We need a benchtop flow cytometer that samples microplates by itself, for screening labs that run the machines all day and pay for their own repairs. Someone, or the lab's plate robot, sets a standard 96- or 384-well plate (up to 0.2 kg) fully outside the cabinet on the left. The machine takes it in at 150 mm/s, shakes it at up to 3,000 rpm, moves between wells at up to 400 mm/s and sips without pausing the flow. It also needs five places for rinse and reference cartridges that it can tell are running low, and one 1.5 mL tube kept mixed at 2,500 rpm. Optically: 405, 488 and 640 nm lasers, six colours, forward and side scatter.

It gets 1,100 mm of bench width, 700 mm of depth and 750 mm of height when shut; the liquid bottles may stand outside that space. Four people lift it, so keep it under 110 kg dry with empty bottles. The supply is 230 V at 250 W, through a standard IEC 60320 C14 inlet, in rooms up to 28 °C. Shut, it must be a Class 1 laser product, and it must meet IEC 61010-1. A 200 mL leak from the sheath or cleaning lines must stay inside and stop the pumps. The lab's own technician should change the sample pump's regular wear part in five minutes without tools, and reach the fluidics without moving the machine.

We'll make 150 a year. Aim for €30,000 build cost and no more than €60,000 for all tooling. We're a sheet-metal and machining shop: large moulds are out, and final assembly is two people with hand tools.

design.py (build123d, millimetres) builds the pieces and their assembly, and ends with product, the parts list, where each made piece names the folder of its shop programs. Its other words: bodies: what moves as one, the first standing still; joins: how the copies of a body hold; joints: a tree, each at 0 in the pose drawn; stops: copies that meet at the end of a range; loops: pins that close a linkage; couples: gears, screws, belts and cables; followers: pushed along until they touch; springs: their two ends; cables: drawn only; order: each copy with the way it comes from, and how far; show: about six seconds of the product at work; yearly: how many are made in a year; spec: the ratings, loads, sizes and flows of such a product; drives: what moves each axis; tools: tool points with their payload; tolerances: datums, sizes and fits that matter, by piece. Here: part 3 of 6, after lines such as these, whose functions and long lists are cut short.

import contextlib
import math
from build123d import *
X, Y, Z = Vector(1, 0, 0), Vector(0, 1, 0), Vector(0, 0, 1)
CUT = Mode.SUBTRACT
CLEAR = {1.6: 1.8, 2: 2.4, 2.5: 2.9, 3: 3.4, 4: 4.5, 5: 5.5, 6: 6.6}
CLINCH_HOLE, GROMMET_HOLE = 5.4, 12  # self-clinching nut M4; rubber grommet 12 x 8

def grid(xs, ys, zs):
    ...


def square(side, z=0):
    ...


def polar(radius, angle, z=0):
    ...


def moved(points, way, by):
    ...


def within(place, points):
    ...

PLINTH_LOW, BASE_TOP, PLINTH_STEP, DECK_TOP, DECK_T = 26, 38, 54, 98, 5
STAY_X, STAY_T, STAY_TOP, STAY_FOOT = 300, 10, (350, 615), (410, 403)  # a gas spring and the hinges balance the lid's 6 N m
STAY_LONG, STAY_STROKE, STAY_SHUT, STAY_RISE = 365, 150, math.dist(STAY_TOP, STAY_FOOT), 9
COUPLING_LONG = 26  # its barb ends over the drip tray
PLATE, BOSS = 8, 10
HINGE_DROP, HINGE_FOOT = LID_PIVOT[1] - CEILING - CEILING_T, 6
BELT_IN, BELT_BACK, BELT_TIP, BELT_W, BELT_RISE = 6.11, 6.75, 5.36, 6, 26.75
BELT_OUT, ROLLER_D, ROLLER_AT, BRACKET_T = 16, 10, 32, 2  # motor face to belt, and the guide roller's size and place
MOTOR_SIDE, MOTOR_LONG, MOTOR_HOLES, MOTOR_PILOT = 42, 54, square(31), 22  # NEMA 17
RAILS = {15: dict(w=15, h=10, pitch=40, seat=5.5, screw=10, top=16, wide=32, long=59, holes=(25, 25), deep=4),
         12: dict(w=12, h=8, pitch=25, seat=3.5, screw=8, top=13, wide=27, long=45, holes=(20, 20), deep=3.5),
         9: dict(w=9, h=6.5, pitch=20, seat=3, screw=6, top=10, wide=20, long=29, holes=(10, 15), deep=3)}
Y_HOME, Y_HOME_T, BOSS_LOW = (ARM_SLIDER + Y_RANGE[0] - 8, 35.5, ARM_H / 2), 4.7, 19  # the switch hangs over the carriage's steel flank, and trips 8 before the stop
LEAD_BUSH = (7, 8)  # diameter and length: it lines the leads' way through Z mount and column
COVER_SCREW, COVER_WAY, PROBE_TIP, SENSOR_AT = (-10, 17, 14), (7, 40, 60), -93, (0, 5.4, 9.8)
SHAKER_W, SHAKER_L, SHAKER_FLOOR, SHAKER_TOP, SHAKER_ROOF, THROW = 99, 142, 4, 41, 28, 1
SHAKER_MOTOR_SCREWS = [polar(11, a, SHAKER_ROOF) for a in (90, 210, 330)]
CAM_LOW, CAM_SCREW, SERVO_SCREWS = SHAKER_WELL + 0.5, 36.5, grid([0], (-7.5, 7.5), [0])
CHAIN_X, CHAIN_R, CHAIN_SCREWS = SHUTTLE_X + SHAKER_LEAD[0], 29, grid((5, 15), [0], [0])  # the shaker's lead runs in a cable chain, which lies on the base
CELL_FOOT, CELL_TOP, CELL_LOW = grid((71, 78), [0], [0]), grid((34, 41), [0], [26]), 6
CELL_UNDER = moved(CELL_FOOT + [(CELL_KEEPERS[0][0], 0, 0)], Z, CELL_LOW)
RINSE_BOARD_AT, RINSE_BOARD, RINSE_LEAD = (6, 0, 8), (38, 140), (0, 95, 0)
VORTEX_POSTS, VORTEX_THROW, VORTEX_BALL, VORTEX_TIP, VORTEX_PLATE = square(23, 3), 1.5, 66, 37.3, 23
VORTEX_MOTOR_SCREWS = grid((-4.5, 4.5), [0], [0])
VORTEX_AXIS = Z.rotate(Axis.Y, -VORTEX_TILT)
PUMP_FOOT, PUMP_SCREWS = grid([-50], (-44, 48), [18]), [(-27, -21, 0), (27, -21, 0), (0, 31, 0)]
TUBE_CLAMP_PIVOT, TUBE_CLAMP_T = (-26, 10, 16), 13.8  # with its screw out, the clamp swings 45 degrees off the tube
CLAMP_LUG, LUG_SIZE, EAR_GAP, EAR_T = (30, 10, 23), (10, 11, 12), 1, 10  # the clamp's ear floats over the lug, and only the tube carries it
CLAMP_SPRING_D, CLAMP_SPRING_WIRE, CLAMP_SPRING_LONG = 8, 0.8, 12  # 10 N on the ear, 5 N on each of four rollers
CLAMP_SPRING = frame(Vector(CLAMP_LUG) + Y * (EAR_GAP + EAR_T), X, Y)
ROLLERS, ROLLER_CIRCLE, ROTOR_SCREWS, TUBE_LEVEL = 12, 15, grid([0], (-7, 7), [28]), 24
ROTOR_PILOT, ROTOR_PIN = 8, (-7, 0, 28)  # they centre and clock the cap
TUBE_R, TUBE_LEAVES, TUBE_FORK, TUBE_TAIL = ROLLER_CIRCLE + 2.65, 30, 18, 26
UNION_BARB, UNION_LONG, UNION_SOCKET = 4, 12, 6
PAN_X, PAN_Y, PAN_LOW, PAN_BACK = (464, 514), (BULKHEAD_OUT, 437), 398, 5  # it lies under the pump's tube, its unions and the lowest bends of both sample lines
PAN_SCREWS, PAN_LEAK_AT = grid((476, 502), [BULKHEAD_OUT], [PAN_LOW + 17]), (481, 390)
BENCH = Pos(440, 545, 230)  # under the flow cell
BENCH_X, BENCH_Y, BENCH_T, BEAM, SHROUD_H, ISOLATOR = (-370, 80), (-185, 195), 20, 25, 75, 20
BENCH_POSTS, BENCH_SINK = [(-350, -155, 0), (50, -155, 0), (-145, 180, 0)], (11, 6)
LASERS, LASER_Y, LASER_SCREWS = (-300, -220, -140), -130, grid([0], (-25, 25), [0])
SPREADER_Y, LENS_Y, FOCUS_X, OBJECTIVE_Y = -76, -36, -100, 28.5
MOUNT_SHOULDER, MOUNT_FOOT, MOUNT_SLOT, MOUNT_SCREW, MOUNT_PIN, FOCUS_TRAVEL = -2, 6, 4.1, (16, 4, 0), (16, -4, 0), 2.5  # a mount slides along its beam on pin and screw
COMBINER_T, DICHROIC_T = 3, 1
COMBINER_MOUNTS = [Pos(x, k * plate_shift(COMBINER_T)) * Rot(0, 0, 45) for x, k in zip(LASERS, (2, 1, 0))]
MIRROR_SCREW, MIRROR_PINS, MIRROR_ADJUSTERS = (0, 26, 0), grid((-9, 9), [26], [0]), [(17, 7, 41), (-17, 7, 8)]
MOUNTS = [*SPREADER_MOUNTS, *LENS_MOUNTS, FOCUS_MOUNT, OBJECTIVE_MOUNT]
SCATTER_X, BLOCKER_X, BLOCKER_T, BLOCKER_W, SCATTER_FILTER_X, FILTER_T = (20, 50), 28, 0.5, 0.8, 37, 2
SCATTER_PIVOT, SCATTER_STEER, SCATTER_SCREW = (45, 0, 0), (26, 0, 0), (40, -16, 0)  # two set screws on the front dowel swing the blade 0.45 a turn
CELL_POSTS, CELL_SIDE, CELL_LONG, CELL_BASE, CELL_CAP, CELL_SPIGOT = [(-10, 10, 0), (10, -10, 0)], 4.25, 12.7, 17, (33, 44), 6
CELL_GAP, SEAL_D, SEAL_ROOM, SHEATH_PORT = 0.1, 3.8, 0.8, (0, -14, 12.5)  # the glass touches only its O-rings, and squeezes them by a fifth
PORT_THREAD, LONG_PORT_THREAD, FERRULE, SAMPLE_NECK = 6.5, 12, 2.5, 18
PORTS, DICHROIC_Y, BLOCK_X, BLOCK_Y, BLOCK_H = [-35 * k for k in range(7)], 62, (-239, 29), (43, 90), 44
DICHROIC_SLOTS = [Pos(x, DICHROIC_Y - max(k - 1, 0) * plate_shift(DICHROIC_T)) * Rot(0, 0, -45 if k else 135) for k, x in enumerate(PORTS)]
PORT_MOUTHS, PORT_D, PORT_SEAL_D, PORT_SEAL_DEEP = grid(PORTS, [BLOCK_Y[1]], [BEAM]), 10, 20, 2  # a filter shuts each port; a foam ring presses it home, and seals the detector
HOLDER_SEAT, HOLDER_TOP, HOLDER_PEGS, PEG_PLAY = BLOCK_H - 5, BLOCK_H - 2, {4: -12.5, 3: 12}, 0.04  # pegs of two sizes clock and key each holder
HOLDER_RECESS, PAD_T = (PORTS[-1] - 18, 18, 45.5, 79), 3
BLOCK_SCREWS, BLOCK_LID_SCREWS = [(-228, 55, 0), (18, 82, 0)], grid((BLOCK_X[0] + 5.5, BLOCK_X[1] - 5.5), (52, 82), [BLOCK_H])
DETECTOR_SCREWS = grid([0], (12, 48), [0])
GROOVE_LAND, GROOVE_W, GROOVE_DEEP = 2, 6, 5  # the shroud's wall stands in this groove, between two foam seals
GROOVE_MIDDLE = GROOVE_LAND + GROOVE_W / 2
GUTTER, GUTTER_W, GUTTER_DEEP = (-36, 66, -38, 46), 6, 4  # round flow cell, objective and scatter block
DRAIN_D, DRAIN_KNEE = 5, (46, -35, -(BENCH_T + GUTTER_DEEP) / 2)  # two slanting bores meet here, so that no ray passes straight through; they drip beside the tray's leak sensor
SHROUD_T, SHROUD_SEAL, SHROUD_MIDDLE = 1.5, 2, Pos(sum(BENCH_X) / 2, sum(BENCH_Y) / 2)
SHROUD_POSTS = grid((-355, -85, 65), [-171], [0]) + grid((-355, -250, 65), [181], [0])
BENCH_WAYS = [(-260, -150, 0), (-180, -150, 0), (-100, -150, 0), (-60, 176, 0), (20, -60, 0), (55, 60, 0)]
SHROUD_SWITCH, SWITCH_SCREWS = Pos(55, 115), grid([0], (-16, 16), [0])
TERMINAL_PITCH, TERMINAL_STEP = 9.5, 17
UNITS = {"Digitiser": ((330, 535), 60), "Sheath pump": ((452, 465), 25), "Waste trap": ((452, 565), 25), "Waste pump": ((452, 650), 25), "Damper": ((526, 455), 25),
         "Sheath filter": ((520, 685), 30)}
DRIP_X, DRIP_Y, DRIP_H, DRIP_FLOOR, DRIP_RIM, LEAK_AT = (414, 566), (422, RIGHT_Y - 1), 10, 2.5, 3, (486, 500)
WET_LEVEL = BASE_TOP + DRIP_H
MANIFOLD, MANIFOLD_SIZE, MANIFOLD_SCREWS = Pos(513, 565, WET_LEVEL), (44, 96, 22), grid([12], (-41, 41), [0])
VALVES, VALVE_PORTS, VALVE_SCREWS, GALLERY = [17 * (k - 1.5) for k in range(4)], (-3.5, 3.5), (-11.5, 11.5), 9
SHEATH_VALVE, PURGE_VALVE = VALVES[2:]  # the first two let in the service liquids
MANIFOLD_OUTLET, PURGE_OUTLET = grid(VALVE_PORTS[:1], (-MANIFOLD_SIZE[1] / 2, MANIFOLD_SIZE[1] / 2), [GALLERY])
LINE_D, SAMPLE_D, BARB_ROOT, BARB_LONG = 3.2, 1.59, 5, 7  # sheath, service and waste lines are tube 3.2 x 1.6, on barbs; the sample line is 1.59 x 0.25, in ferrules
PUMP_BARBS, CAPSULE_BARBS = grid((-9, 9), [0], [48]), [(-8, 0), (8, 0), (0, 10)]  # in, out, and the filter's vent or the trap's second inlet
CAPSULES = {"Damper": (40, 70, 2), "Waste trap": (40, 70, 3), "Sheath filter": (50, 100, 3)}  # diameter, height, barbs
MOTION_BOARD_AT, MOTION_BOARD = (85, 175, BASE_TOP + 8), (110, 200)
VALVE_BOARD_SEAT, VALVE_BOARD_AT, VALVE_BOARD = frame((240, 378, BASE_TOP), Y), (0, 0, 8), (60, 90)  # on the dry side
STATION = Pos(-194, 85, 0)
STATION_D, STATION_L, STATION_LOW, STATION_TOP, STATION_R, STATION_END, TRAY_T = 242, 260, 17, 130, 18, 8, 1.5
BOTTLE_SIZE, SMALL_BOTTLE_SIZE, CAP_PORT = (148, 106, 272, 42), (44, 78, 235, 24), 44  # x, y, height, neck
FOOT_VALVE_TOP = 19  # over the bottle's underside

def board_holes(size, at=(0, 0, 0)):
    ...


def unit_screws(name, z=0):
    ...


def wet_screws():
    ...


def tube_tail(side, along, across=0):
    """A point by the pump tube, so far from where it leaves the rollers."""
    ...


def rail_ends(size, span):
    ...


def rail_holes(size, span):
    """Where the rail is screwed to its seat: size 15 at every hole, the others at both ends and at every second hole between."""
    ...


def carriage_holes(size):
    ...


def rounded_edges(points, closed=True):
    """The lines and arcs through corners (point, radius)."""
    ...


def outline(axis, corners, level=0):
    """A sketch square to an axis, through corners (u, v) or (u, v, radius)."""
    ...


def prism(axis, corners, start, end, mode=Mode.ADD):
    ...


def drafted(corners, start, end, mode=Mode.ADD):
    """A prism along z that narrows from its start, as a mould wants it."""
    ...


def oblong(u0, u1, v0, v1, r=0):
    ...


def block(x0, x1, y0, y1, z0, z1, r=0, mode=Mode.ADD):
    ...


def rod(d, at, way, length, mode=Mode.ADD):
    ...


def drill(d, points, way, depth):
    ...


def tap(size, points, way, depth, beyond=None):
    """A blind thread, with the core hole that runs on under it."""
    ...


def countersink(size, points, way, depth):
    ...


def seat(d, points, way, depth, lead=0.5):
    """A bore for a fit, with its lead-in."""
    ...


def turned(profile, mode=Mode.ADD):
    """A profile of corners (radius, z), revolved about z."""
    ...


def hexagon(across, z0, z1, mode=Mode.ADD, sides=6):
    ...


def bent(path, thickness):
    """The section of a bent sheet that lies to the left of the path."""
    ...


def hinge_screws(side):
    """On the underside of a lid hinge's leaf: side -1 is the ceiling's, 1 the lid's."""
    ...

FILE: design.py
def make_vortex_plate():
    with BuildPart() as plate:
        block(-14.7, 14.7, -14.7, 14.7, 0, 2, 3)
        drill(CLEAR[3], square(23), Z, 2)
        drill(4.2, [(0, 0, 0)], Z, 2)
        drill(CLEAR[1.6], VORTEX_MOTOR_SCREWS, Z, 2)
    return plate.part


def make_vortex_platform():
    with BuildPart() as platform:
        block(-14.7, 14.7, -14.7, 14.7, -6, 4.5, 3)
        drill(23, [(0, 0, -6)], Z, 2)
        seat(25.97, [(0, 0, 4.5)], -Z, 9, 0.3)  # spherical plain bearing GE 15, 26 P7
        drill(CLEAR[3], square(23, -6), Z, 10.5)
    return platform.part


def make_vortex_eccentric():
    with BuildPart() as eccentric:
        turned([(0, 27.3), (6, 27.3), (6, 39.5), (5.5, 40), (0, 40)])
        drill(3.05, [(0, 0, 27.3)], Z, 4.4)
        drill(5.1, [Vector(VORTEX_THROW, 0, VORTEX_TIP) + VORTEX_AXIS * 3], -VORTEX_AXIS, 5.4)
        drill(2, [(-6, 0, 29.3)], X, 5)
    return eccentric.part


def make_tube_carrier():
    tip = VORTEX_TIP - VORTEX_BALL
    with BuildPart() as carrier:
        turned([(0, tip - 1.9), (2, tip - 1.9), (2.44, tip - 1.5), (2.44, tip + 3.5), (4.6, tip + 4.2), (7.2, -14), (7.2, -8.5), (7.7, -6.5), (7.54, -6), (7.54, 6), (9, 6), (9, 12), (0, 12)])  # its barb lies under the ball
        for d, deep in ((11, 21), (9, 27), (7, 32.5), (5, 35)):  # the cone of a 1.5 mL microcentrifuge tube, in drilled steps
            drill(d, [(0, 0, 12)], -Z, deep)
    return carrier.part


# ---------------------------------------------------------------- sample pump

def make_pump_bracket():
    with BuildPart() as bracket:
        prism("y", bent([(-50, 28), (-50, 0, 2 * BRACKET_T), (36, 0)], BRACKET_T), -52, 56)
        block(-22, 22, -22, 22, 0, BRACKET_T, 2, CUT)  # the motor passes through
        drill(CLEAR[3], PUMP_SCREWS, Z, BRACKET_T)
        drill(CLEAR[4], PUMP_FOOT, X, BRACKET_T)
    return bracket.part


TUBE_FORKS = [tube_tail(side, TUBE_FORK, across) + Z * (7 - TUBE_LEVEL) for side in (-1, 1) for across in (-2.3, 2.3)]  # pins that hold the tube by its stops


def make_pump_housing():
    """The motor's pilot centres it; the rotor runs on the motor's own bearings, with about 20 N from the tube."""
    (x, y, z), (wide, long, high) = CLAMP_LUG, LUG_SIZE
    with BuildPart() as housing:
        block(-32, x + wide / 2, -26, 38, BRACKET_T, 16, 6)
        block(x - wide / 2, x + wide / 2, y - long, y, 16, z + high / 2)
        drill(4, [CLAMP_LUG], -Y, long)
        seat(MOTOR_PILOT + 0.02, [(0, 0, BRACKET_T)], Z, 14)
        drill(CLEAR[3], MOTOR_HOLES, Z, 16)
        drill(6.5, moved(MOTOR_HOLES, Z, 16), -Z, 5.5)
        drill(3, moved(PUMP_SCREWS, Z, 16), -Z, 14)
        drill(4, [TUBE_CLAMP_PIVOT], -Z, 14)
        drill(2.98, moved(TUBE_FORKS, Z, 9), -Z, 14)
    return housing.part


ROLLER_PLACES = [polar(ROLLER_CIRCLE, 15 + k * 360 / ROLLERS, 19.5) for k in range(ROLLERS)]


def make_pump_rotor():
    pilot = ROTOR_PILOT / 2 - 0.01
    with BuildPart() as rotor:
        turned([(0, 7), (5.6, 7), (6, 7.4), (6, 16.5), (18, 16.5), (18, 19.5), (10, 19.5), (10, 28), (pilot, 28), (pilot, 30.2), (pilot - 0.3, 30.5), (0, 30.5)])
        drill(5.02, [(0, 0, 7)], Z, 23.5)
        drill(2.6, ROLLER_PLACES, -Z, 3)
        tap(3, ROTOR_SCREWS, -Z, 6)
        drill(2.98, [ROTOR_PIN], -Z, 7)
        drill(3, [(10, 0, 22)], -X, 8)
    return rotor.part


def make_rotor_cap():
    with BuildPart() as cap:
        turned([(0, 0), (18, 0), (18, 2.5), (17.5, 3), (0, 3)])
        drill(2.6, moved(ROLLER_PLACES, Z, -19.5), Z, 3)
        drill(CLEAR[3], moved(ROTOR_SCREWS, Z, -28), Z, 3)
        drill(ROTOR_PILOT, [(0, 0, 0)], Z, 3)
        drill(3.02, moved([ROTOR_PIN], Z, -28), Z, 3)
    return cap.part


def make_pump_roller():
    with BuildPart() as roller:
        turned([(0, -2.5), (1, -2.5), (1.25, -2.2), (1.25, 0.1), (2.5, 0.1), (2.5, 8.4), (1.25, 8.4), (1.25, 10.7), (1, 11), (0, 11)])
    return roller.part


def make_tube_clamp():
    """Its spring keeps it on the tube, whatever the play of pins and pivot or the tube's wear."""
    (x, y, z), low, end = TUBE_CLAMP_PIVOT, CLAMP_LUG[1] + EAR_GAP, CLAMP_LUG[0] + 7
    with BuildPart() as clamp:
        prism("z", [(x - 5.5, y - 5.5, 5.5), (x + 2.5, y - 5.5, 5.5), (-12, 13), (12, low), (end, low, 2), (end, low + EAR_T, 2), (19, low + EAR_T, 5.5), (19, 36, 6), (x - 5.5, 36, 10)], z, z + TUBE_CLAMP_T)
        drill(2 * ROLLER_CIRCLE + 6.6, [(0, 0, z)], Z, TUBE_CLAMP_T)  # it rides 0.8 over the rollers, on two walls of 0.5
        drill(5.1, [TUBE_CLAMP_PIVOT], Z, TUBE_CLAMP_T)
        drill(6, [CLAMP_SPRING.position], -Y, EAR_T)
    return clamp.part


def make_clamp_spring():
    with BuildPart() as spring:
        turned(oblong(CLAMP_SPRING_D / 2 - CLAMP_SPRING_WIRE, CLAMP_SPRING_D / 2, 0, CLAMP_SPRING_LONG))
    return spring.part


def make_pump_pan():
    (x0, x1), (y0, y1) = PAN_X, PAN_Y
    with BuildPart() as pan:
        block(x0, x1, y0, y1, PAN_LOW, PAN_LOW + DRIP_H, 2)
        block(x0 + 2, x1 - 2, y0, y0 + PAN_BACK, PAN_LOW, PAN_SCREWS[0][2] + 5)
        block(x0 + DRIP_RIM, x1 - DRIP_RIM, y0 + PAN_BACK + 1, y1 - DRIP_RIM, PAN_LOW + DRIP_FLOOR, PAN_LOW + DRIP_H, 7, CUT)
        drill(CLEAR[3], PAN_SCREWS, Y, PAN_BACK)
    return pan.part


# ---------------------------------------------------------------- optical bench and fluidics

def mount_holes(mounts, points):
    return [p for mount in mounts for p in within(mount, points)]


BENCH_PINS = mount_holes(MOUNTS, [MOUNT_PIN]) + mount_holes(COMBINER_MOUNTS, MIRROR_PINS) + [SCATTER_PIVOT, SCATTER_STEER]


def bench_plan(inset, r=0):
    return oblong(BENCH_X[0] + inset, BENCH_X[1] - inset, BENCH_Y[0] + inset, BENCH_Y[1] - inset, r)


def make_bench_plate():
    with BuildPart() as plate:
        block(*BENCH_X, *BENCH_Y, -BENCH_T, 0, 4)
        prism("z", bench_plan(GROOVE_LAND, GROOVE_W / 2), -GROOVE_DEEP, 0, CUT)
        prism("z", bench_plan(GROOVE_LAND + GROOVE_W), -GROOVE_DEEP, 0)
        x0, x1, y0, y1 = GUTTER
        block(x0, x1, y0, y1, -GUTTER_DEEP, 0, GUTTER_W / 2, CUT)
        block(x0 + GUTTER_W, x1 - GUTTER_W, y0 + GUTTER_W, y1 - GUTTER_W, -GUTTER_DEEP, 0)
        for way in ((Z - X).normalized(), (-Z - X).normalized()):
            drill(DRAIN_D, [Vector(DRAIN_KNEE) - way * (DRAIN_D / 2)], way, 17)
        drill(CLEAR[6], BENCH_POSTS, -Z, BENCH_T)
        drill(BENCH_SINK[0], BENCH_POSTS, -Z, BENCH_SINK[1])
        drill(CLEAR[4], BLOCK_SCREWS + [(x, LASER_Y + y, 0) for x in LASERS for _, y, _ in LASER_SCREWS], -Z, BENCH_T)
        drill(CLEAR[3], [(x, BLOCK_Y[1] + y, 0) for x in PORTS for _, y, _ in DETECTOR_SCREWS], -Z, BENCH_T)
        tap(3, CELL_POSTS + within(SHROUD_SWITCH, SWITCH_SCREWS), -Z, 8)
        tap(4, mount_holes(MOUNTS, [MOUNT_SCREW]) + mount_holes(COMBINER_MOUNTS, [MIRROR_SCREW]) + [SCATTER_SCREW] + SHROUD_POSTS, -Z, 10)
        drill(3.98, BENCH_PINS, -Z, BENCH_T)
        drill(18, BENCH_WAYS + [(0, 0, 0)], -Z, BENCH_T)
    return plate.part


POST_LONG = BENCH.position.Z - BENCH_T - ISOLATOR - BASE_TOP


def make_bench_post():
    with BuildPart() as post:
        rod(30, (0, 0, 0), Z, POST_LONG)
        tap(6, [(0, 0, 0)], Z, 16)
        tap(6, [(0, 0, POST_LONG)], -Z, 20)
    return post.part


def make_shroud_wall():
    """Half of the light-tight wall, about the bench's middle; the two halves are butt-welded. The ring has 2 of room each way in its groove."""
    x, y = ((high - low + SHROUD_T) / 2 - GROOVE_MIDDLE for low, high in (BENCH_X, BENCH_Y))
    with BuildPart() as wall:
        prism("z", bent([(0, -y), (x, -y, 4), (x, y, 4), (0, y)], SHROUD_T), SHROUD_SEAL - GROOVE_DEEP, SHROUD_H - SHROUD_SEAL)
    return wall.part


def make_shroud():
    """A flat cover, which tilts out from under the pump and the stay."""
    with BuildPart() as shroud:
        prism("z", bench_plan(0, 4), SHROUD_H, SHROUD_H + 2)
        drill(CLEAR[4], moved(SHROUD_POSTS, Z, SHROUD_H), Z, 2)
    return shroud.part


def make_shroud_seal():
    """Foam, in the groove and under the cover, which the wall's edges squeeze by a third."""
    with BuildPart() as seal:
        prism("z", bench_plan(GROOVE_LAND + 0.2, GROOVE_W / 2), 0, PAD_T)
        prism("z", bench_plan(GROOVE_LAND + GROOVE_W - 0.2), 0, PAD_T, CUT)
    return seal.part


def sink_section():
    half = [(37, 0), (37, 30, 1), (34.5, 30, 1), (34.5, 6, 1), (25, 6, 1), (25, 30, 1), (22.5, 30, 1), (22.5, 6, 1)]
    return half + [(-c[0], *c[1:]) for c in half[::-1]]


def make_laser_sink():
    with BuildPart() as sink:
        prism("y", sink_section(), -40, 40)
        drill(CLEAR[4], LASER_SCREWS, Z, 6)
    return sink.part


def mount_foot():
    x, r, reach = MOUNT_SCREW[0], MOUNT_SLOT / 2, MOUNT_SCREW[1] + FOCUS_TRAVEL
    block(-10, 22, -11, 11, 0, MOUNT_FOOT, 2)
    block(x - r, x + r, -reach - r, reach + r, 0, MOUNT_FOOT, r, CUT)


def optic_seat():
    """Half-inch optics are bonded against the shoulder."""
    drill(12.8, [(0, 4, BEAM)], -Y, 4 - MOUNT_SHOULDER)
    drill(11, [(0, 4, BEAM)], -Y, 8)


def make_optic_mount():
    with BuildPart() as mount:
        mount_foot()
        block(-10, 10, -4, 4, MOUNT_FOOT, 36)
        optic_seat()
    return mount.part


def make_scatter_block():
    """A black tunnel: the blade lies deep in its mouth, so that it is also the beams' dump; filter and diode shut its far end."""
    (front, rear), (x, y, _) = SCATTER_X, SCATTER_SCREW
    with BuildPart() as body:
        block(front, rear, -10, 10, 0, 36, 1)
        prism("z", [(front + 1, 0), (front + 1, -10), (x - 5, -10, 6.5), (x - 5, y - 6, 2), (rear, y - 6, 2), (rear, 0)], 0, MOUNT_FOOT)
        drill(12.8, [(front, 0, BEAM)], X, BLOCKER_X - front)
        drill(12.8, [(rear, 0, BEAM)], -X, rear - SCATTER_FILTER_X)
        drill(11, [(front, 0, BEAM)], X, rear - front)
        drill(4.05, [SCATTER_PIVOT], Z, 6)
        drill(3.85, [SCATTER_PIVOT], Z, 7)
        drill(6, [SCATTER_STEER], Z, 7)
        drill(3, [(SCATTER_STEER[0], -10, 3)], Y, 20)
        drill(5.5, [SCATTER_SCREW], Z, MOUNT_FOOT)
    return body.part


def make_blocker_bar():
    """The blade spans a ring, which is bonded with the blade upright."""
    with BuildPart() as blocker:
        rod(12.7, (0, 0, 0), Z, BLOCKER_T)
        drill(11, [(0, 0, 0)], Z, BLOCKER_T)
        block(-6, 6, -BLOCKER_W / 2, BLOCKER_W / 2, 0, BLOCKER_T)
    return blocker.part


def fluid_port(at, way, thread=PORT_THREAD):
    """M6 flat-bottom port."""
    tap(6, [at], way, thread + 0.5, FERRULE - 0.5)


def cell_seat(root, way):
    """A nose that centres the glass by its corners, with the O-ring's groove; way leads to the glass."""
    floor = Z * BEAM - way * (CELL_LONG / 2 + CELL_GAP)
    rod(9, (0, 0, root), way, abs(floor.Z - root) + 1)
    drill(6.1, [floor], way, 1)
    drill(SEAL_D, [floor], -way, SEAL_ROOM - CELL_GAP)
    drill(1.5, [floor], -way, 7.2)


def make_cell_base():
    """The sample rises through the needle; the sheath enters round it, and narrows it in the glass's cone."""
    with BuildPart() as base:
        block(-14, 14, -14, 14, 0, CELL_BASE, 2)
        cell_seat(CELL_BASE, Z)
        rod(17.8, (0, 0, 0), -Z, CELL_SPIGOT)
        fluid_port((0, 0, -CELL_SPIGOT), Z)
        drill(1.05, [(0, 0, 0)], Z, CELL_BASE)
        fluid_port(SHEATH_PORT, Y)
        drill(1.2, [SHEATH_PORT], Y, 14)
        drill(CLEAR[3], CELL_POSTS, Z, CELL_BASE)
    return base.part


def make_cell_cap():
    with BuildPart() as cap:
        block(-14, 14, -14, 14, *CELL_CAP, 2)
        cell_seat(CELL_CAP[0], -Z)
        fluid_port((0, 0, CELL_CAP[1]), -Z)
        drill(CLEAR[3], CELL_POSTS, Z, CELL_CAP[1])
    return cap.part

def make_detector_block():
    with BuildPart() as body:
        block(*BLOCK_X, *BLOCK_Y, 0, BLOCK_H, 2)
        block(PORTS[-1] - 6, 6, DICHROIC_Y - 7.5, DICHROIC_Y + 6.5, 0, BEAM + 6, 7, CUT)  # the beam's way along the mirrors
        block(*HOLDER_RECESS, HOLDER_SEAT, BLOCK_H, 6, CUT)
        drill(18, [slot.position for slot in DICHROIC_SLOTS], Z, BLOCK_H)
        for d, x in HOLDER_PEGS.items():
            drill(d + PEG_PLAY / 2, mount_holes(DICHROIC_SLOTS, [(x, 0, HOLDER_SEAT)]), -Z, 4)
            drill(d - 0.2, mount_holes(DICHROIC_SLOTS, [(x, 0, HOLDER_SEAT)]), -Z, 5)
        drill(PORT_D, PORT_MOUTHS, -Y, BLOCK_Y[1] - DICHROIC_Y)
        drill(12.7, PORT_MOUTHS, -Y, PORT_SEAL_DEEP + FILTER_T)
        drill(PORT_SEAL_D, PORT_MOUTHS, -Y, PORT_SEAL_DEEP)
        drill(PORT_D, [(0, BLOCK_Y[0], BEAM)], Y, DICHROIC_Y - BLOCK_Y[0])
        tap(4, BLOCK_SCREWS, Z, 12)
        tap(3, BLOCK_LID_SCREWS, -Z, 8)
    return body.part


def make_block_lid():
    with BuildPart() as lid:
        block(*BLOCK_X, *BLOCK_Y, 0, 2, 2)
        drill(CLEAR[3], moved(BLOCK_LID_SCREWS, Z, -BLOCK_H), Z, 2)
    return lid.part


def make_lid_pad():
    """Foam under the block's lid: squeezed by a third, it holds every holder on its seat."""
    x0, x1, y0, y1 = HOLDER_RECESS
    with BuildPart() as pad:
        block(x0 + 1, x1 - 1, y0 + 1, y1 - 1, -PAD_T, 0, 5)
    return pad.part


def make_port_seal():
    """Foam, which the detector's face squeezes by a third."""
    with BuildPart() as seal:
        turned(oblong(PORT_D / 2 + 0.2, PORT_SEAL_D / 2 - 0.2, 0, PAD_T))
    return seal.part


def make_filter_holder():
    """A mirror's coated face lies at y = 0, and looks along +y."""
    with BuildPart() as holder:
        block(-15.5, 15.5, -10, 10, HOLDER_SEAT, HOLDER_TOP, 9)
        for d, x in HOLDER_PEGS.items():
            rod(d - PEG_PLAY / 2, (x, 0, HOLDER_SEAT), -Z, 3)
        chamfer(holder.faces().filter_by(Plane.XY).group_by(Axis.Z)[0].edges(), 0.4)
        for side in (-1, 1):  # the small peg is relieved, so that it only clocks
            block(HOLDER_PEGS[3] + 1.5 * side - 0.5, HOLDER_PEGS[3] + 1.5 * side + 0.5, -2, 2, HOLDER_SEAT - 3, HOLDER_SEAT, mode=CUT)
        turned([(0, 34), (8.7, 34), (8.8, HOLDER_SEAT), (0, HOLDER_SEAT)])
        turned([(0, 36.5), (6.2, 36.5, 1), (6.4, HOLDER_TOP), (0, HOLDER_TOP)], CUT)
        drafted(oblong(-8.3, 8.3, -2.2, 1.3), 34, 16.5)
        drill(11, [(0, -2.2, BEAM)], Y, 3.5)
        drill(12.7, [(0, -DICHROIC_T, BEAM)], Y, 2.3)
    return holder.part


def make_manifold():
    """The sheath pump draws from the gallery. Valves 1 and 2 let the service liquids into it, and valve 3 the sheath, at its blind end, so that
    sheath sweeps all of it. Valve 4 has passages of its own, and lets air or cleaner out of the filter's vent to the waste trap."""
    w, l, h = MANIFOLD_SIZE
    with BuildPart() as manifold:
        block(-w / 2, w / 2, -l / 2, l / 2, 0, h, 2)
        tap(6, [MANIFOLD_OUTLET], Y, LONG_PORT_THREAD + 2, l / 2 + SHEATH_VALVE - LONG_PORT_THREAD - 1)  # its core is the gallery
        fluid_port(PURGE_OUTLET, -Y, LONG_PORT_THREAD)
        drill(2, [PURGE_OUTLET], -Y, l / 2 - PURGE_VALVE + 1.2)
        for y in VALVES:
            fluid_port((w / 2, y, GALLERY), -X, LONG_PORT_THREAD)
        drill(2, grid([w / 2], VALVES, [GALLERY]), -X, w / 2 - VALVE_PORTS[1] + 1.2)
        drill(SEAL_D, grid(VALVE_PORTS, VALVES, [h]), -Z, SEAL_ROOM)
        drill(1.5, grid(VALVE_PORTS, VALVES, [h]), -Z, h - GALLERY)
        tap(3, grid(VALVE_SCREWS, VALVES, [h]), -Z, 6.6)
        drill(CLEAR[4], MANIFOLD_SCREWS, Z, h)
    return manifold.part


def make_drip_tray():
    """Every screw passes through a pad as high as the rim, so the floor has no hole."""
    w, l, _ = MANIFOLD_SIZE
    with BuildPart() as tray:
        block(*DRIP_X, *DRIP_Y, BASE_TOP, WET_LEVEL, 9)
        block(DRIP_X[0] + DRIP_RIM, DRIP_X[1] - DRIP_RIM, DRIP_Y[0] + DRIP_RIM, DRIP_Y[1] - DRIP_RIM, BASE_TOP + DRIP_FLOOR, WET_LEVEL, 7, CUT)
        for (x, y), half in (place for name, place in UNITS.items() if name != "Digitiser"):
            block(x - half - 5, x + half + 5, y - 8, y + 8, BASE_TOP, WET_LEVEL, 5)
        x, y, _ = MANIFOLD.position
        block(x - 10, x + w / 2, y - l / 2, y + l / 2, BASE_TOP, WET_LEVEL, 5)
        drill(CLEAR[4], wet_screws(), -Z, DRIP_H)
    return tray.part


# ---------------------------------------------------------------- boards

def bare_board(size):
    with BuildPart() as board:
        block(-size[0] / 2, size[0] / 2, -size[1] / 2, size[1] / 2, 0, 1.6)
        drill(3.2, board_holes(size), Z, 1.6)
    return board.part


def make_motion_board():
    return bare_board(MOTION_BOARD)


def make_valve_board():
    return bare_board(VALVE_BOARD)


def make_rinse_board():
    return bare_board(RINSE_BOARD)


# ---------------------------------------------------------------- bought parts

def socket_screw(size, length, head):
    """ISO 4762 ("Cap"), ISO 7380 ("Button"), ISO 10642 ("Countersunk"), ISO 4026 ("Set"), or a pan-head tapping screw."""
    r, key = size / 2, {1.6: 1.5, 2: 1.5, 2.5: 2, 2.9: 2, 3: 2.5, 4: 3, 6: 5}[size]
    cap = {1.6: 1.5, 2: 1.9, 2.5: 2.25, 2.9: 2.75, 3: 2.75, 4: 3.5, 6: 5}[size]
    top = {"Cap": [(r, 0), (cap, 0), (cap, 0.9 * size), (0.9 * cap, size), (0, size)],
           "Button": [(r, 0), (0.95 * size, 0), (0.95 * size, 0.1 * size), (0.8 * size, 0.3 * size), (0.4 * size, 0.55 * size), (0, 0.55 * size)],
           "Tapping": [(r, 0), (cap, 0), (cap, 0.45 * size), (0.65 * cap, 0.8 * size), (0, 0.8 * size)],
           "Countersunk": [(r, -0.62 * size), (1.12 * size, 0), (0, 0)], "Set": [(r, 0), (0, 0)]}[head]
    with BuildPart() as screw:
        tip = [(0.2 * r, -length), (r, 0.8 * size - length)] if head == "Tapping" else [(0.77 * r, -length), (r, 0.12 * size - length)]
        turned([(0, -length), *tip, *top])
        hexagon(key * {"Cap": 1, "Set": 0.6}.get(head, 0.8), top[-1][1] - 0.4 * size, top[-1][1], CUT)
    return screw.part


def make_standoff(size, length, male):
    with BuildPart() as post:
        hexagon({3: 5.5, 4: 7}[size], 0, length)
        rod(size, (0, 0, 0), -Z, male)
        drill(size, [(0, 0, length)], -Z, standoff_depth(length))
    return post.part


def standoff_depth(length):
    return min(length - 0.1 * length, 9)


def make_sleeve(outer, inner, length):
    with BuildPart() as sleeve:
        turned(oblong(inner / 2, outer / 2, 0, length))
    return sleeve.part


def make_bearing_ring(outer, inner, chamfered):
    """A ring 5 wide, with the edges at one of its diameters broken."""
    with BuildPart() as ring:
        turned(oblong(inner / 2, outer / 2, 0, 5))
        chamfer([e for e in ring.edges().filter_by(GeomType.CIRCLE) if abs(2 * e.radius - chamfered) < 0.01], 0.3)
    return ring.part


def make_weld_boss():
    with BuildPart() as boss:
        rod(8, (0, 0, 0), Z, BOSS)
        drill(4, [(0, 0, BOSS)], -Z, BOSS - 1)
    return boss.part


def make_nut(size, across, high):
    with BuildPart() as nut:
        hexagon(across, 0, high)
        drill(size, [(0, 0, 0)], Z, high)
    return nut.part


def make_clinch_nut():
    with BuildPart() as nut:
        turned([(2, -0.9), (CLINCH_HOLE / 2, -0.9), (CLINCH_HOLE / 2, 0), (3.95, 0), (3.95, 2), (2, 2)])
    return nut.part


def make_insert():
    with BuildPart() as insert:
        turned(oblong(1, 1.5, -3, 0))
    return insert.part


def make_lock_nut():
    with BuildPart() as nut:
        hexagon(7, 0, 3.2)
        turned([(2, 3.2), (3.3, 3.2), (2.8, 5), (2, 5)])
        drill(4, [(0, 0, 0)], Z, 5)
    return nut.part


def make_grommet(wall, hole=GROMMET_HOLE):
    """Its inner lip is a cone, so that it can be pushed into a closed section from outside."""
    bore, rim, lip = hole / 3, 2 * hole / 3, hole / 6
    with BuildPart() as grommet:
        turned([(bore, -wall - lip), (hole / 2 - 0.5, -wall - lip), (hole / 2 + 0.8, -wall), (hole / 2, -wall), (hole / 2, 0), (rim, 0), (rim, lip, lip / 2), (bore, lip)])
    return grommet.part


def make_cable_clip():
    """The cable runs along x, 5 over the seat."""
    with BuildPart() as clip:
        block(-8, 8, -8, 8, 0, 2, 2)
        prism("x", [(-6, 2), (6, 2), (6, 9.5, 2.5), (-6, 9.5, 2.5)], -3, 3)
        prism("x", oblong(-4.5, 4.5, 2, 8, 1), -3, 3, CUT)
    return clip.part


def make_dowel(d, length):
    with BuildPart() as pin:
        turned([(0, 0), (0.4 * d, 0), (d / 2, 0.1 * d), (d / 2, length - 0.1 * d), (0.4 * d, length), (0, length)])
    return pin.part


def make_ring_terminal():
    with BuildPart() as terminal:
        rod(8, (0, 0, 0), Z, 0.8)
        block(0, 9, -2, 2, 0, 0.8)
        rod(4.5, (7, 0, 2.3), X, 11)
        drill(4.3, [(0, 0, 0)], Z, 0.8)
    return terminal.part


def make_levelling_foot():
    with BuildPart() as foot:
        turned([(0, -PLINTH_LOW), (17, -PLINTH_LOW), (17, -22), (8, -17), (5, -14), (4, -14), (4, 11), (0, 11)])
        hexagon(13, -6, 0)
    return foot.part


def make_buffer(d, high, size, stud):
    """A rubber buffer on a stud."""
    with BuildPart() as buffer:
        turned([(0, -stud), (size / 2, -stud), (size / 2, 0), (d / 2, 0), (d / 2, high, 1), (0, high)])
    return buffer.part


def make_station_foot():
    with BuildPart() as foot:
        turned([(0, -STATION_LOW - 1), (12, -STATION_LOW - 1, 2), (15, 0), (2, 0), (2, 7), (0, 7)])
    return foot.part


def make_isolator():
    with BuildPart() as isolator:
        turned([(0, -18), (3, -18), (3, 0), (12.5, 0), (12.5, ISOLATOR), (0, ISOLATOR)])
        tap(6, [(0, 0, ISOLATOR)], -Z, 6, 1)
    return isolator.part


def make_rail(size, span):
    rail, (start, end) = RAILS[size], rail_ends(size, span)
    w, h = rail["w"] / 2, rail["h"]
    half = [(w, 0), (w, 0.45 * h), (0.84 * w, 0.58 * h), (0.84 * w, 0.68 * h), (w, 0.8 * h), (w, h)]
    with BuildPart() as bar:
        prism("x", half + [(-u, v) for u, v in half[::-1]], start, end)
        drill(3.5, rail_holes(size, span), Z, h)
        drill(6, moved(rail_holes(size, span), Z, rail["seat"]), Z, h)
    return bar.part


def make_carriage(size):
    rail = RAILS[size]
    w, h, low = rail["w"] / 2 + 0.05, rail["h"], rail["top"] / 4  # its balls, which take up this gap with a light preload, are left out
    half = [(w, 0), (w, 0.47 * h), (0.87 * w, 0.59 * h), (0.87 * w, 0.67 * h), (w, 0.78 * h), (w, h + 0.1)]
    with BuildPart() as carriage:
        block(6 - rail["long"] / 2, rail["long"] / 2 - 6, -rail["wide"] / 2, rail["wide"] / 2, low, rail["top"])
        block(-rail["long"] / 2, rail["long"] / 2, 0.3 - rail["wide"] / 2, rail["wide"] / 2 - 0.3, low, rail["top"] - 0.5)
        prism("x", half + [(-u, v) for u, v in half[::-1]], -rail["long"], rail["long"], CUT)
        tap(3, carriage_holes(size), -Z, rail["deep"], 0.8)
    return carriage.part


def stepper_case(side, long, holes, size, deep, shaft=5):
    c, h = side / 9, side / 2
    with BuildPart() as case:
        for z0, z1, cut in ((-8, 0, c), (22 - long, -8, 1.6 * c), (14 - long, 22 - long, c)):
            prism("z", [(h, cut - h), (h, h - cut), (h - cut, h), (cut - h, h), (-h, h - cut), (-h, cut - h), (cut - h, -h), (h - cut, -h)], z0, z1)
        block(2 - h, h - 2, 2 - h, h - 2, -long, 14 - long, side / 4)  # the encoder's cover
        block(-7, 7, -3, 3, -long, 4 - long, mode=CUT)  # keyed socket
        rod(MOTOR_PILOT, (0, 0, 0), Z, 2)
        drill(shaft + 0.1, [(0, 0, 2)], -Z, 22)
        drill(shaft + 4, [(0, 0, -10.1)], -Z, 9.9)
        tap(size, holes, -Z, deep, 0.8)
    return case.part


def make_stepper():
    return stepper_case(MOTOR_SIDE, MOTOR_LONG, MOTOR_HOLES, 3, 4.5)


def motor_shaft(d, long, flat_from, inside=20):
    with BuildPart() as shaft:
        turned([(0, 0.1 - inside), (d / 2 + 1.9, 0.1 - inside), (d / 2 + 1.9, -inside / 2 - 0.2), (d / 2, -inside / 2 - 0.2), (d / 2, long - 0.4), (d / 2 - 0.4, long), (0, long)])
        if flat_from:
            block(d / 2 - 0.5, d, -d, d, flat_from, long, mode=CUT)
    return shaft.part


def make_z_stepper():
    return stepper_case(28, 58, square(23), 2.5, 2.5)


def make_z_nut():
    with BuildPart() as nut:
        rod(8, (0, 0, 0), -Z, 8)
        hexagon(11, 0, 7)
        drill(5, [(0, 0, 7)], -Z, 15)
    return nut.part


def toothed_wheel(bore, hub):
    """GT2, 20 teeth; z = 0 is the middle of the belt."""
    with BuildPart() as wheel:
        prism("z", [polar(r, 18 * k + a)[:2] for k in range(20) for r, a in ((BELT_IN, -3), (BELT_IN, 3), (5.3, 5), (5.3, 13))], -3.5, 3.5)
        rod(16, (0, 0, 3.5), Z, 1)
        rod(16, (0, 0, -3.5), -Z, 1 + hub)
        drill(bore, [(0, 0, 4.5)], -Z, 9 + hub)
        if hub:
            drill(3, [(0, 0, -8)], X, 8)
    return wheel.part


def make_guide_roller():
    with BuildPart() as roller:
        turned([(2.55, -4.5), (ROLLER_D / 2 - 0.5, -4.5), (ROLLER_D / 2, -4), (ROLLER_D / 2, 4), (ROLLER_D / 2 - 0.5, 4.5), (2.55, 4.5)])
    return roller.part


def make_wheel_stud():
    foot = BRACKET_T - BELT_OUT
    with BuildPart() as stud:
        turned([(0, foot - 4), (2, foot - 4), (2, foot), (3.5, foot), (3.5, -4.6), (2.5, -4.6), (2.5, 4.6), (3.5, 4.6), (3.5, 6), (0, 6)])
        hexagon(2.5, 4, 6, CUT)
        hexagon(2, foot - 4, foot - 2, CUT)
    return stud.part


def make_belt(span):
    """From the motor's pulley at the origin along -x; the teeth are drawn on the straight runs."""
    teeth = [(-x - u, r) for x in range(10, int(span) - 10, 2) for u, r in ((0, BELT_IN), (0.4, BELT_TIP), (0.9, BELT_TIP), (1.3, BELT_IN))]
    inside = [(BELT_IN, BELT_IN, BELT_IN), *teeth, (-span - BELT_IN, BELT_IN, BELT_IN)]
    back = outline("z", oblong(-span - BELT_BACK, BELT_BACK, -BELT_BACK, BELT_BACK, BELT_BACK), -BELT_W / 2)
    with BuildPart() as belt:
        extrude(Face(back.outer_wire(), [outline("z", inside + [(c[0], -c[1], *c[2:]) for c in inside[::-1]], -BELT_W / 2).outer_wire()]), BELT_W, Z)
    return belt.part


def make_home_switch():
    with BuildPart() as switch:
        block(-10, 10, -3.5, 3.5, 0, 8, 1)
        drill(3.2, [(0, 0, 0)], Z, 8)
    return switch.part


def make_flat_switch():
    with BuildPart() as switch:
        block(-10, 10, -8.5, 2, -Y_HOME_T, 0, 1)
        drill(3, [(0, 0, 0)], -Z, Y_HOME_T)
    return switch.part


def make_box(x, y, z, r=0):
    with BuildPart() as box:
        block(-x / 2, x / 2, -y / 2, y / 2, 0, z, r)
    return box.part


def make_probe():
    with BuildPart() as probe:
        turned([(0.125, PROBE_TIP), (0.4, PROBE_TIP), (0.4, PROBE_TIP + 6), (0.795, PROBE_TIP + 8), (0.795, 60), (0.125, 60)])
    return probe.part


def make_sample_needle():
    with BuildPart() as needle:
        turned([(0.1, PORT_THREAD + FERRULE - CELL_SPIGOT), (0.5, PORT_THREAD + FERRULE - CELL_SPIGOT), (0.5, 16), (0.2, 18.5), (0.1, 18.5)])
    return needle.part


def barb(at):
    """For tube 3.2 x 1.6, on a boss that stands on a point."""
    foot = Vector(at) + Z * BARB_ROOT
    rod(5, at, Z, BARB_ROOT)
    rod(1.8, foot, Z, BARB_LONG - 3)
    with Locations(foot + Z * (BARB_LONG - 3)):
        Cone(1.15, 0.75, 3, align=(Align.CENTER, Align.CENTER, Align.MIN))
    drill(1.2, [foot + Z * BARB_LONG], -Z, BARB_LONG + BARB_ROOT + 2)


def make_port_barb(thread):
    """A captive ring under its hexagon seals it on the port's face."""
    with BuildPart() as adapter:
        rod(6, (0, 0, 0), -Z, thread)
        hexagon(8, 0, BARB_ROOT)
        barb((0, 0, 0))
        drill(1.2, [(0, 0, 0)], -Z, thread)
    return adapter.part


def make_fluid_coupling():
    body = COUPLING_LONG - BARB_ROOT
    with BuildPart() as coupling:
        turned([(0, body), (6, body), (6, 0), (8.5, 0), (8.5, -10, 0.8), (0, -10)])
        drill(8, [(0, 0, -10)], Z, 14)
        barb((0, 0, body))
    return coupling.part


def make_fitting(size, thread, neck=2):
    """Finger-tight nut with its ferrule, for 1.59 mm tube."""
    with BuildPart() as fitting:
        turned([(0.8, -thread - FERRULE), (0.39 * size, -thread - FERRULE), (0.39 * size, -thread), (size / 2, -thread), (size / 2, neck), (0.8, neck)])
        hexagon(8.5, neck, neck + 7, sides=12)
        drill(1.6, [(0, 0, 0)], Z, neck + 7)
    return fitting.part


def make_blanking_cap():
    with BuildPart() as cap:
        turned([(0, -5), (1.6, -5), (2, -4), (2, 0), (4.5, 0), (4.5, 2.5, 1.5), (0, 2.5)])
    return cap.part


def make_pass_bush():
    with BuildPart() as bush:
        turned([(2, -PLATE - 3), (9, -PLATE - 3), (11, -PLATE), (10, -PLATE), (10, 0), (15, 0), (14, 3), (6, 4), (5, 9), (2, 9)])
        for angle in (30, 150, 270):  # the flange has three lobes
            sector(12, 16, angle - 28, angle + 28, 0, 4, CUT)
    return bush.part


def make_lead_bush():
    with BuildPart() as bush:
        turned([(2.75, -LEAD_BUSH[1]), (LEAD_BUSH[0] / 2, -LEAD_BUSH[1]), (LEAD_BUSH[0] / 2, 0), (2.75, 0)])
    return bush.part


def make_shaker_motor():
    with BuildPart() as motor:
        turned([(0, -20), (20, -20, 1), (20, 0, 1), (6, 0), (6, 2), (3.05, 2), (3.05, -8.1), (5, -8.1), (5, -16), (0, -16)])
        drill(3, moved(SHAKER_MOTOR_SCREWS, Z, -SHAKER_ROOF), -Z, 5.5)
    return motor.part


def make_jaw_servo():
    with BuildPart() as servo:
        block(-6, 6, -12, 12, -20, 0, 1)
        drill(4.1, [(0, 0, 0)], -Z, 8)
        drill(8, [(0, 0, -4.1)], -Z, 3.9)
        drill(3, SERVO_SCREWS, -Z, 5.5)
    return servo.part


def make_shoulder_screw(d, long, size, thread, head, high):
    with BuildPart() as screw:
        turned([(0, -thread), (size / 2, -thread), (size / 2, 0), (d / 2, 0), (d / 2, long), (head / 2, long), (head / 2, long + high), (0, long + high)])
        hexagon(d / 2, long + high - 2, long + high, CUT)
    return screw.part


def make_chain_end():
    with BuildPart() as end:
        block(0, 38, -6.5, 6.5, 0, 14, 1)
        block(24, 38, -4.6, 4.6, 0, 14, mode=CUT)  # the fork for the first link
        drill(CLEAR[3], CHAIN_SCREWS, Z, 8)
        drill(6, moved(CHAIN_SCREWS, Z, 8), Z, 6)
    return end.part


def make_load_cell():
    with BuildPart() as cell:
        block(30, 82, -6, 6, CELL_LOW, CELL_TOP[0][2])
        prism("y", oblong(46, 66, 11, 21, 4), -6, 6, CUT)
        drill(8, grid((49, 63), [-6], (12.5, 19.5)), Y, 12)
        drill(3, CELL_TOP, -Z, 7)
        drill(3, CELL_UNDER, Z, 7)
    return cell.part


def make_vortex_motor():
    with BuildPart() as motor:
        block(-6, 6, -5, 5, -19.5, 0, 1)
        rod(4, (0, 0, 0), Z, 0.7)
        drill(3.1, [(0, 0, 1)], -Z, 6)
        drill(7, [(0, 0, -4.1)], -Z, 3.9)
        drill(1.6, VORTEX_MOTOR_SCREWS, -Z, 2.6)
    return motor.part


def make_ball_seat():
    with BuildPart() as seat:
        rod(26, (0, 0, -4.5), Z, 9)
        Sphere(11.05, mode=CUT)
    return seat.part


def make_ball():
    with BuildPart() as ball:
        Sphere(11)
        Box(30, 30, 12, mode=Mode.INTERSECT)
        Cylinder(7.5, 20, mode=CUT)
    return ball.part


def make_thumb_screw():
    with BuildPart() as screw:
        rod(4, (0, 0, 0), -Z, 20)
        rod(8, (0, 0, 0), Z, 5)
        hexagon(15, 5, 9, sides=16)
    return screw.part


def make_pump_tube():
    start, apex = tube_tail(1, TUBE_TAIL), Vector(0, TUBE_R / math.sin(math.radians(TUBE_LEAVES)), TUBE_LEVEL)
    with BuildPart() as tube:
        with BuildSketch(Plane(start, z_dir=apex - start)):
            Circle(0.76)
            Circle(0.25, mode=CUT)
        sweep(path=Wire(rounded_edges([(start, 0), (apex, TUBE_R), (tube_tail(-1, TUBE_TAIL), 0)], False)))
    return tube.part


def make_tube_union():
    """Its barb stretches the pump's tube; the sample line is gripped in the socket by a ferrule."""
    with BuildPart() as union:
        turned([(0.125, -UNION_BARB), (0.22, -UNION_BARB), (0.29, 1 - UNION_BARB), (0.29, 0), (2.5, 0), (2.5, UNION_SOCKET), (0.125, UNION_SOCKET)])
        hexagon(6, UNION_LONG - UNION_SOCKET, UNION_LONG, sides=12)
        drill(1.6, [(0, 0, UNION_LONG)], -Z, UNION_SOCKET)
    return union.part


def make_laser():
    with BuildPart() as laser:
        block(-20, 20, -35, 35, 6, 44, 2)
        rod(18, (0, 35, BEAM), Y, 4)
        drill(4, [(0, 39, BEAM)], -Y, 3)
        drill(4, moved(LASER_SCREWS, Z, 6), Z, 6)
    return laser.part


def make_lens(radius, middle, cylinder=True):
    """Half an inch across, with its flat face on the mount's shoulder; a negative radius is hollow."""
    with BuildPart() as lens:
        rod(12.7, (0, 0, MOUNT_SHOULDER), Z, middle + 3)
        with Locations((0, 0, MOUNT_SHOULDER + middle - radius)):
            mode = Mode.INTERSECT if radius > 0 else CUT
            Cylinder(abs(radius), 20, rotation=(0, 90, 0), mode=mode) if cylinder else Sphere(radius, rotation=(0, 90, 0), mode=mode)
    return lens.part


def make_objective():
    """Its flat nose lies on the cell's glass with a film of gel, and turns the glass square to itself."""
    nose = OBJECTIVE_Y - CELL_SIDE / 2
    with BuildPart() as barrel:
        turned([(0, MOUNT_SHOULDER + 1), (4.5, MOUNT_SHOULDER + 1), (4.5, MOUNT_SHOULDER), (6.35, MOUNT_SHOULDER), (6.35, nose - 4.25), (2.1, nose), (0, nose)])
    return barrel.part


def make_objective_mount():
    """The frame of a translating mount: two adjusters push its carrier against a spring, 1 each way across the beam."""
    with BuildPart() as mount:
        mount_foot()
        block(-12, 12, -5, 5, MOUNT_FOOT, BEAM + 13)
        drill(19, [(0, -5, BEAM)], Y, 10)
        for way in (-X, Z):
            rod(3, Z * BEAM + way * 8.5, way, 12)
            rod(6, Z * BEAM + way * 12, way, 3.5)  # lock nut
            rod(7, Z * BEAM + way * 19, way, 5)
        rod(3, Z * BEAM + (X - Z).normalized() * 8.5, X - Z, 3)  # spring plunger
    return mount.part


def make_objective_carrier():
    with BuildPart() as carrier:
        rod(17, (0, -4, BEAM), Y, 8)
        optic_seat()
    return carrier.part


def make_mirror_mount():
    """The frame of a kinematic mount; the beam that passes through the mirror comes in at its open side."""
    with BuildPart() as mount:
        prism("y", [(-22, 0), (22, 0), (22, 46, 3), (12, 46), (12, 13, 4), (-22, 13)], 9, 19)
        block(-14, 14, 19, 32, 0, MOUNT_FOOT, 1)
        for at in MIRROR_ADJUSTERS:
            rod(4.8, at, Y, 20)
            rod(8, Vector(at) + Y * 12, Y, 3)  # lock nut
            rod(8, Vector(at) + Y * 19, Y, 6)
        rod(4.8, (17, 7, 8), Y, 2)  # pivot ball
        drill(CLEAR[4], [MIRROR_SCREW], Z, MOUNT_FOOT)
        drill(4.05, MIRROR_PINS[:1], Z, MOUNT_FOOT)
        block(MIRROR_PINS[1][0] - 3, MIRROR_PINS[1][0] + 3, MIRROR_PINS[1][1] - 2.03, MIRROR_PINS[1][1] + 2.03, 0, MOUNT_FOOT, 2, CUT)
    return mount.part


def make_mirror_plate():
    with BuildPart() as plate:
        prism("y", oblong(-22, 22, 3, 46, 3), 0, 7)
        drill(25.5, [(0, 0, BEAM)], Y, COMBINER_T)
        drill(23, [(0, 0, BEAM)], Y, 7)
    return plate.part


def make_shroud_switch():
    with BuildPart() as switch:
        block(-8, 8, -21, 21, 0, 4, 2)
        block(-8, 8, -11, 11, 4, 62, 2)
        rod(6, (0, 0, 62), Z, SHROUD_H - 62)  # its plunger, pressed in
        drill(CLEAR[3], SWITCH_SCREWS, Z, 4)
    return switch.part


def make_disc(d, low, high):
    with BuildPart() as disc:
        rod(d, (0, 0, low), Z, high - low)
    return disc.part


def make_flow_cell():
    with BuildPart() as cell:
        Box(CELL_SIDE, CELL_SIDE, CELL_LONG)
        turned([(0, -CELL_LONG / 2), (0.75, -CELL_LONG / 2), (0.1, 3 - CELL_LONG / 2), (0, 3 - CELL_LONG / 2)], CUT)  # the focusing cone
        Box(0.25, 0.25, CELL_LONG, mode=CUT)
    return cell.part


def make_cell_seal():
    with BuildPart() as ring:
        Torus(1.25, 0.5)
    return ring.part


def make_detector(high):
    with BuildPart() as detector:
        block(-12, 12, 0, 60, 0, high, 1.5)
        drill(10, [(0, 0, BEAM)], Y, 2)
        drill(3, DETECTOR_SCREWS, Z, 6)
    return detector.part


def unit_foot(name):
    block(-UNITS[name][1] - 5, UNITS[name][1] + 5, -8, 8, 0, 3, 3)
    drill(CLEAR[4], unit_screws(name), Z, 3)


def make_supply(size, holes, screw, deep, ends, vents, **_):
    """The screw terminals stand in a row at +x."""
    (l, w, h), edge = (size[0] / 2, size[1] / 2, size[2]), size[0] / 2 - TERMINAL_STEP
    walls = [3 - w + k * TERMINAL_PITCH for k in range(ends + 1)]
    with BuildPart() as supply:
        block(-l, edge, -w, w, 0, h)
        block(-l, l, -w, w, 0, 1.5)
        block(edge, l - 2, walls[0], walls[-1], 0, h - 13)
        for y in walls:
            block(edge, l - 2, y - 0.75, y + 0.75, 0, h - 5)
        for y in walls[:-1]:
            rod(0.7 * TERMINAL_PITCH, (edge + TERMINAL_STEP / 2, y + TERMINAL_PITCH / 2, h - 13), Z, 2.5)
        rod(5, (edge, w - 5, h / 2), X, 4)  # trimmer
        with Locations((-TERMINAL_STEP / 2, 0, h)):
            with GridLocations(8, 8, *vents):
                Cylinder(2.5, 2, mode=CUT)
        drill(screw, holes, Z, deep)
    return supply.part


def make_terminal_cover(size, ends, **_):
    l, top, first = size[0] / 2, size[2] - 0.5, 3 - size[1] / 2
    with BuildPart() as cover:
        prism("y", bent([(l, top - 7), (l, top), (l - TERMINAL_STEP + 0.3, top)], 1.2), first - 0.75, first + ends * TERMINAL_PITCH + 0.75)
    return cover.part


def make_digitiser():
    with BuildPart() as digitiser:
        block(-55, 55, -95, 95, 0, 45, 1)
        block(-51, 55, 81, 95, 14, 45, mode=CUT)  # the row of sockets
        for k in range(-5, 5):
            block(-43, 43, 14 * k, 14 * k + 3, 44, 45, mode=CUT)
        unit_foot("Digitiser")
    return digitiser.part


def make_liquid_pump():
    with BuildPart() as pump:
        block(-20, 20, -28, 28, 0, 12, 3)
        block(-17, 17, -17, 17, 12, 48, 4)
        rod(30, (0, 17, 30), Y, 30)
        for at in PUMP_BARBS:
            barb(at)
        unit_foot("Sheath pump")
    return pump.part


def make_capsule(name):
    d, high, count = CAPSULES[name]
    with BuildPart() as capsule:
        turned([(0, 0), (d / 2, 0), (d / 2, high, 5), (0, high)])
        for x, y in CAPSULE_BARBS[:count]:
            barb((x, y, high))
        unit_foot(name)
    return capsule.part


def make_valve():
    with BuildPart() as valve:
        block(-15, 15, -8, 8, 0, 4, 2)
        block(-8, 8, -8, 8, 4, 42, 1.5)
        drill(CLEAR[3], grid(VALVE_SCREWS, [0], [0]), Z, 4)
        drill(1.5, grid(VALVE_PORTS, [0], [0]), Z, 3)
    return valve.part


def make_fan():
    with BuildPart() as fan:
        block(-46, 46, -46, 46, 0, 25, 6)
        drill(88, [(0, 0, 0)], Z, 25)
        rod(34, (0, 0, 1), Z, 24)
        with PolarLocations(30, 4, 45):
            Box(32, 3, 3, align=(Align.CENTER, Align.CENTER, Align.MIN))
        with Locations((0, 0, 14)):
            with PolarLocations(29, 7):
                Box(26, 18, 1.5, rotation=(40, 0, 0))
        drill(4.3, square(82.5), Z, 25)
    return fan.part


def make_mains_inlet():
    with BuildPart() as inlet:
        block(-15.5, 15.5, -26, 26, 0, 3, 3)
        block(-25, 25, -6, 6, 0, 3, 5)
        block(-13.7, 13.7, -23.7, 23.7, -30, 0, 2)
        block(-12, 12, -22, -6, -13, 3, 2, CUT)
        for x, y in ((-7, -15), (0, -11), (7, -15)):
            block(x - 1, x + 1, y - 2, y + 2, -13, -1)
        block(-11, 11, -3, 4, 3, 4)  # fuse drawer
        block(-10, 10, 8, 21, 3, 6, 1)  # rocker
        drill(3.4, grid((-20, 20), [0], [0]), Z, 3)
    return inlet.part


def make_panel_part(d, flange, high, behind, mouth):
    """A round fitting for a panel's hole: mouth is its opening, or less than 0 for a button."""
    with BuildPart() as part:
        turned([(0, -behind), (d / 2, -behind), (d / 2, 0), (flange / 2, 0), (flange / 2, high, 0.8), (0, high)])
        if mouth > 0:
            drill(mouth, [(0, 0, high)], -Z, high + 4)
        else:
            rod(-mouth, (0, 0, high), Z, 1.2)
    return part.part


def make_stop_button():
    with BuildPart() as button:
        turned([(0, -28), (8, -28), (8, 0), (10, 0), (10, 2), (7, 2), (7, 8), (15, 11), (15, 18, 2), (0, 20)])
    return button.part


def make_door_catch():
    with BuildPart() as catch:
        block(-17, 17, -12, 8, -15, 0, 1)
        drill(3, grid((-11, 11), [0], [0]), -Z, 7)
    return catch.part


def make_chamber_lamp():
    with BuildPart() as lamp:
        block(-105, 105, -9, 9, -9, 0, 2)
        drill(3, grid((-90, 90), [0], [0]), -Z, 7)
    return lamp.part


def sector(r0, r1, a0, a1, z0, z1, mode=Mode.ADD):
    revolve(Rot(0, 0, a0) * outline("y", oblong(r0, r1, z0, z1)), Axis.Z, a1 - a0, mode=mode)


def make_hinge_leaf(side):
    """A torque hinge about x: side -1 stands on a foot, and has the outer knuckles and the pin."""
    with BuildPart() as leaf:
        if side < 0:
            block(-20, 20, -25, 4, -HINGE_DROP, HINGE_FOOT - HINGE_DROP)
            for x in (-20, 10.1):
                rod(9, (x, 0, 0), X, 9.9)
                block(x, x + 9.9, -4, 4, -HINGE_DROP, 0)
            rod(4, (-11, 0, 0), X, 22)
            countersink(4, moved(hinge_screws(side), Z, HINGE_FOOT), -Z, HINGE_FOOT)
        else:
            block(-20, 20, 5, 25, -4, 0)
            block(-10, 10, 0, 6, -4, 0)
            rod(9, (-10, 0, 0), X, 20)
            drill(4.05, [(-10, 0, 0)], X, 20)
            drill(CLEAR[4], hinge_screws(side), Z, 4)
    return leaf.part


def ball_socket(x, way):
    rod(13, (x, 0, STAY_RISE - 2.4), Z, 8)
    rod(8, (x + 5 * way, 0, STAY_RISE), X * way, 11)
    with Locations((x, 0, STAY_RISE)):
        Sphere(4.1, mode=CUT)


def make_stay_stud():
    with BuildPart() as stud:
        hexagon(8, 0, 3)
        turned([(0, -STAY_T), (3, -STAY_T), (3, 0), (2.2, 0), (2.2, STAY_RISE), (0, STAY_RISE)])
        with Locations((0, 0, STAY_RISE)):
            Sphere(4)
    return stud.part


def make_stay_tube():
    with BuildPart() as tube:
        ball_socket(0, 1)
        rod(15, (16, 0, STAY_RISE), X, STAY_STROKE + 30)
        drill(6.2, [(22, 0, STAY_RISE)], X, STAY_STROKE + 24)
    return tube.part


def make_stay_rod():
    with BuildPart() as piston:
        ball_socket(STAY_SHUT, -1)
        rod(6, (STAY_SHUT - 16, 0, STAY_RISE), -X, STAY_LONG - STAY_STROKE - 40)
    return piston.part


def neck_place(x, y):
    return max(x - y, 0) / 2


def make_bottle(x, y, high, neck):
    with BuildPart() as bottle:
        for wall, mode in ((0, Mode.ADD), (1.2, CUT)):
            with BuildPart(mode=mode) as body:
                block(wall - x / 2, x / 2 - wall, wall - y / 2, y / 2 - wall, wall, high - wall, min(x, y) / 5 + 2 - wall)
                fillet(body.edges().group_by(Axis.Z)[-1], min(x, y) / 6 - wall)
                fillet(body.edges().group_by(Axis.Z)[0], 6 - wall)
                rod(neck - 5 * wall, (neck_place(x, y), 0, high - 12), Z, 30)
    return bottle.part


def make_bottle_cap(neck):
    """The coupling's bore runs on into a barb for the dip tube; beside it stands the vent's filter."""
    vent = (neck / 2 - 3, 0, 18)
    with BuildPart() as cap:
        turned([(neck / 2, 2), (neck / 2 + 3, 2), (neck / 2 + 3, 21, 2), (6, 21), (6, 31), (4, 31), (4, CAP_PORT), (1.2, CAP_PORT), (1.2, 6), (2.05, 6), (2.05, 18), (neck / 2, 18)])
        rod(5, Vector(vent) + Z * 3, Z, 5)
        drill(1, [vent], Z, 8)
    return cap.part


def cap_ports(spots, size):
    return moved(within(STATION * Pos(neck_place(*size[:2]), 0, size[2]), spots), Z, CAP_PORT)


def make_dip_tube(high):
    """From the cap's barb to the foot valve."""
    with BuildPart() as tube:
        turned(oblong(2, 3, FOOT_VALVE_TOP - high, 16))
    return tube.part


def make_foot_valve():
    """It opens at 50 mbar; a full bottle stands 22 mbar over the lowest joint, so an open line cannot siphon."""
    with BuildPart() as valve:
        turned([(1.2, 5 - FOOT_VALVE_TOP), (4.5, 5 - FOOT_VALVE_TOP), (4.5, 0), (2.05, 0), (2.05, 7), (1.7, 8), (1.2, 8)])
    return valve.part


# ---------------------------------------------------------------- assembly: places, bodies, joins and order
# Screws, studs and set screws of the axes, shaker, vortexer and pump go in with medium thread locker.

PLACES, BODIES, JOINS, STEPS = {}, {"frame": []}, [], [[]]
JOINTS, STOPS, LOOPS, COUPLES = [], [], [], []
HOME = Pos(0, 0, 0)


def spot(place, point=(0, 0, 0)):
    return [round(v, 3) for v in (place * Pos(Vector(point))).position]


def heading(place, way):
    return [round(v, 5) + 0 for v in (place * Pos(way)).position - place.position]


def facing(points, way, place=HOME):
    return [place * Location(Plane(Vector(p), z_dir=way)) for p in points]
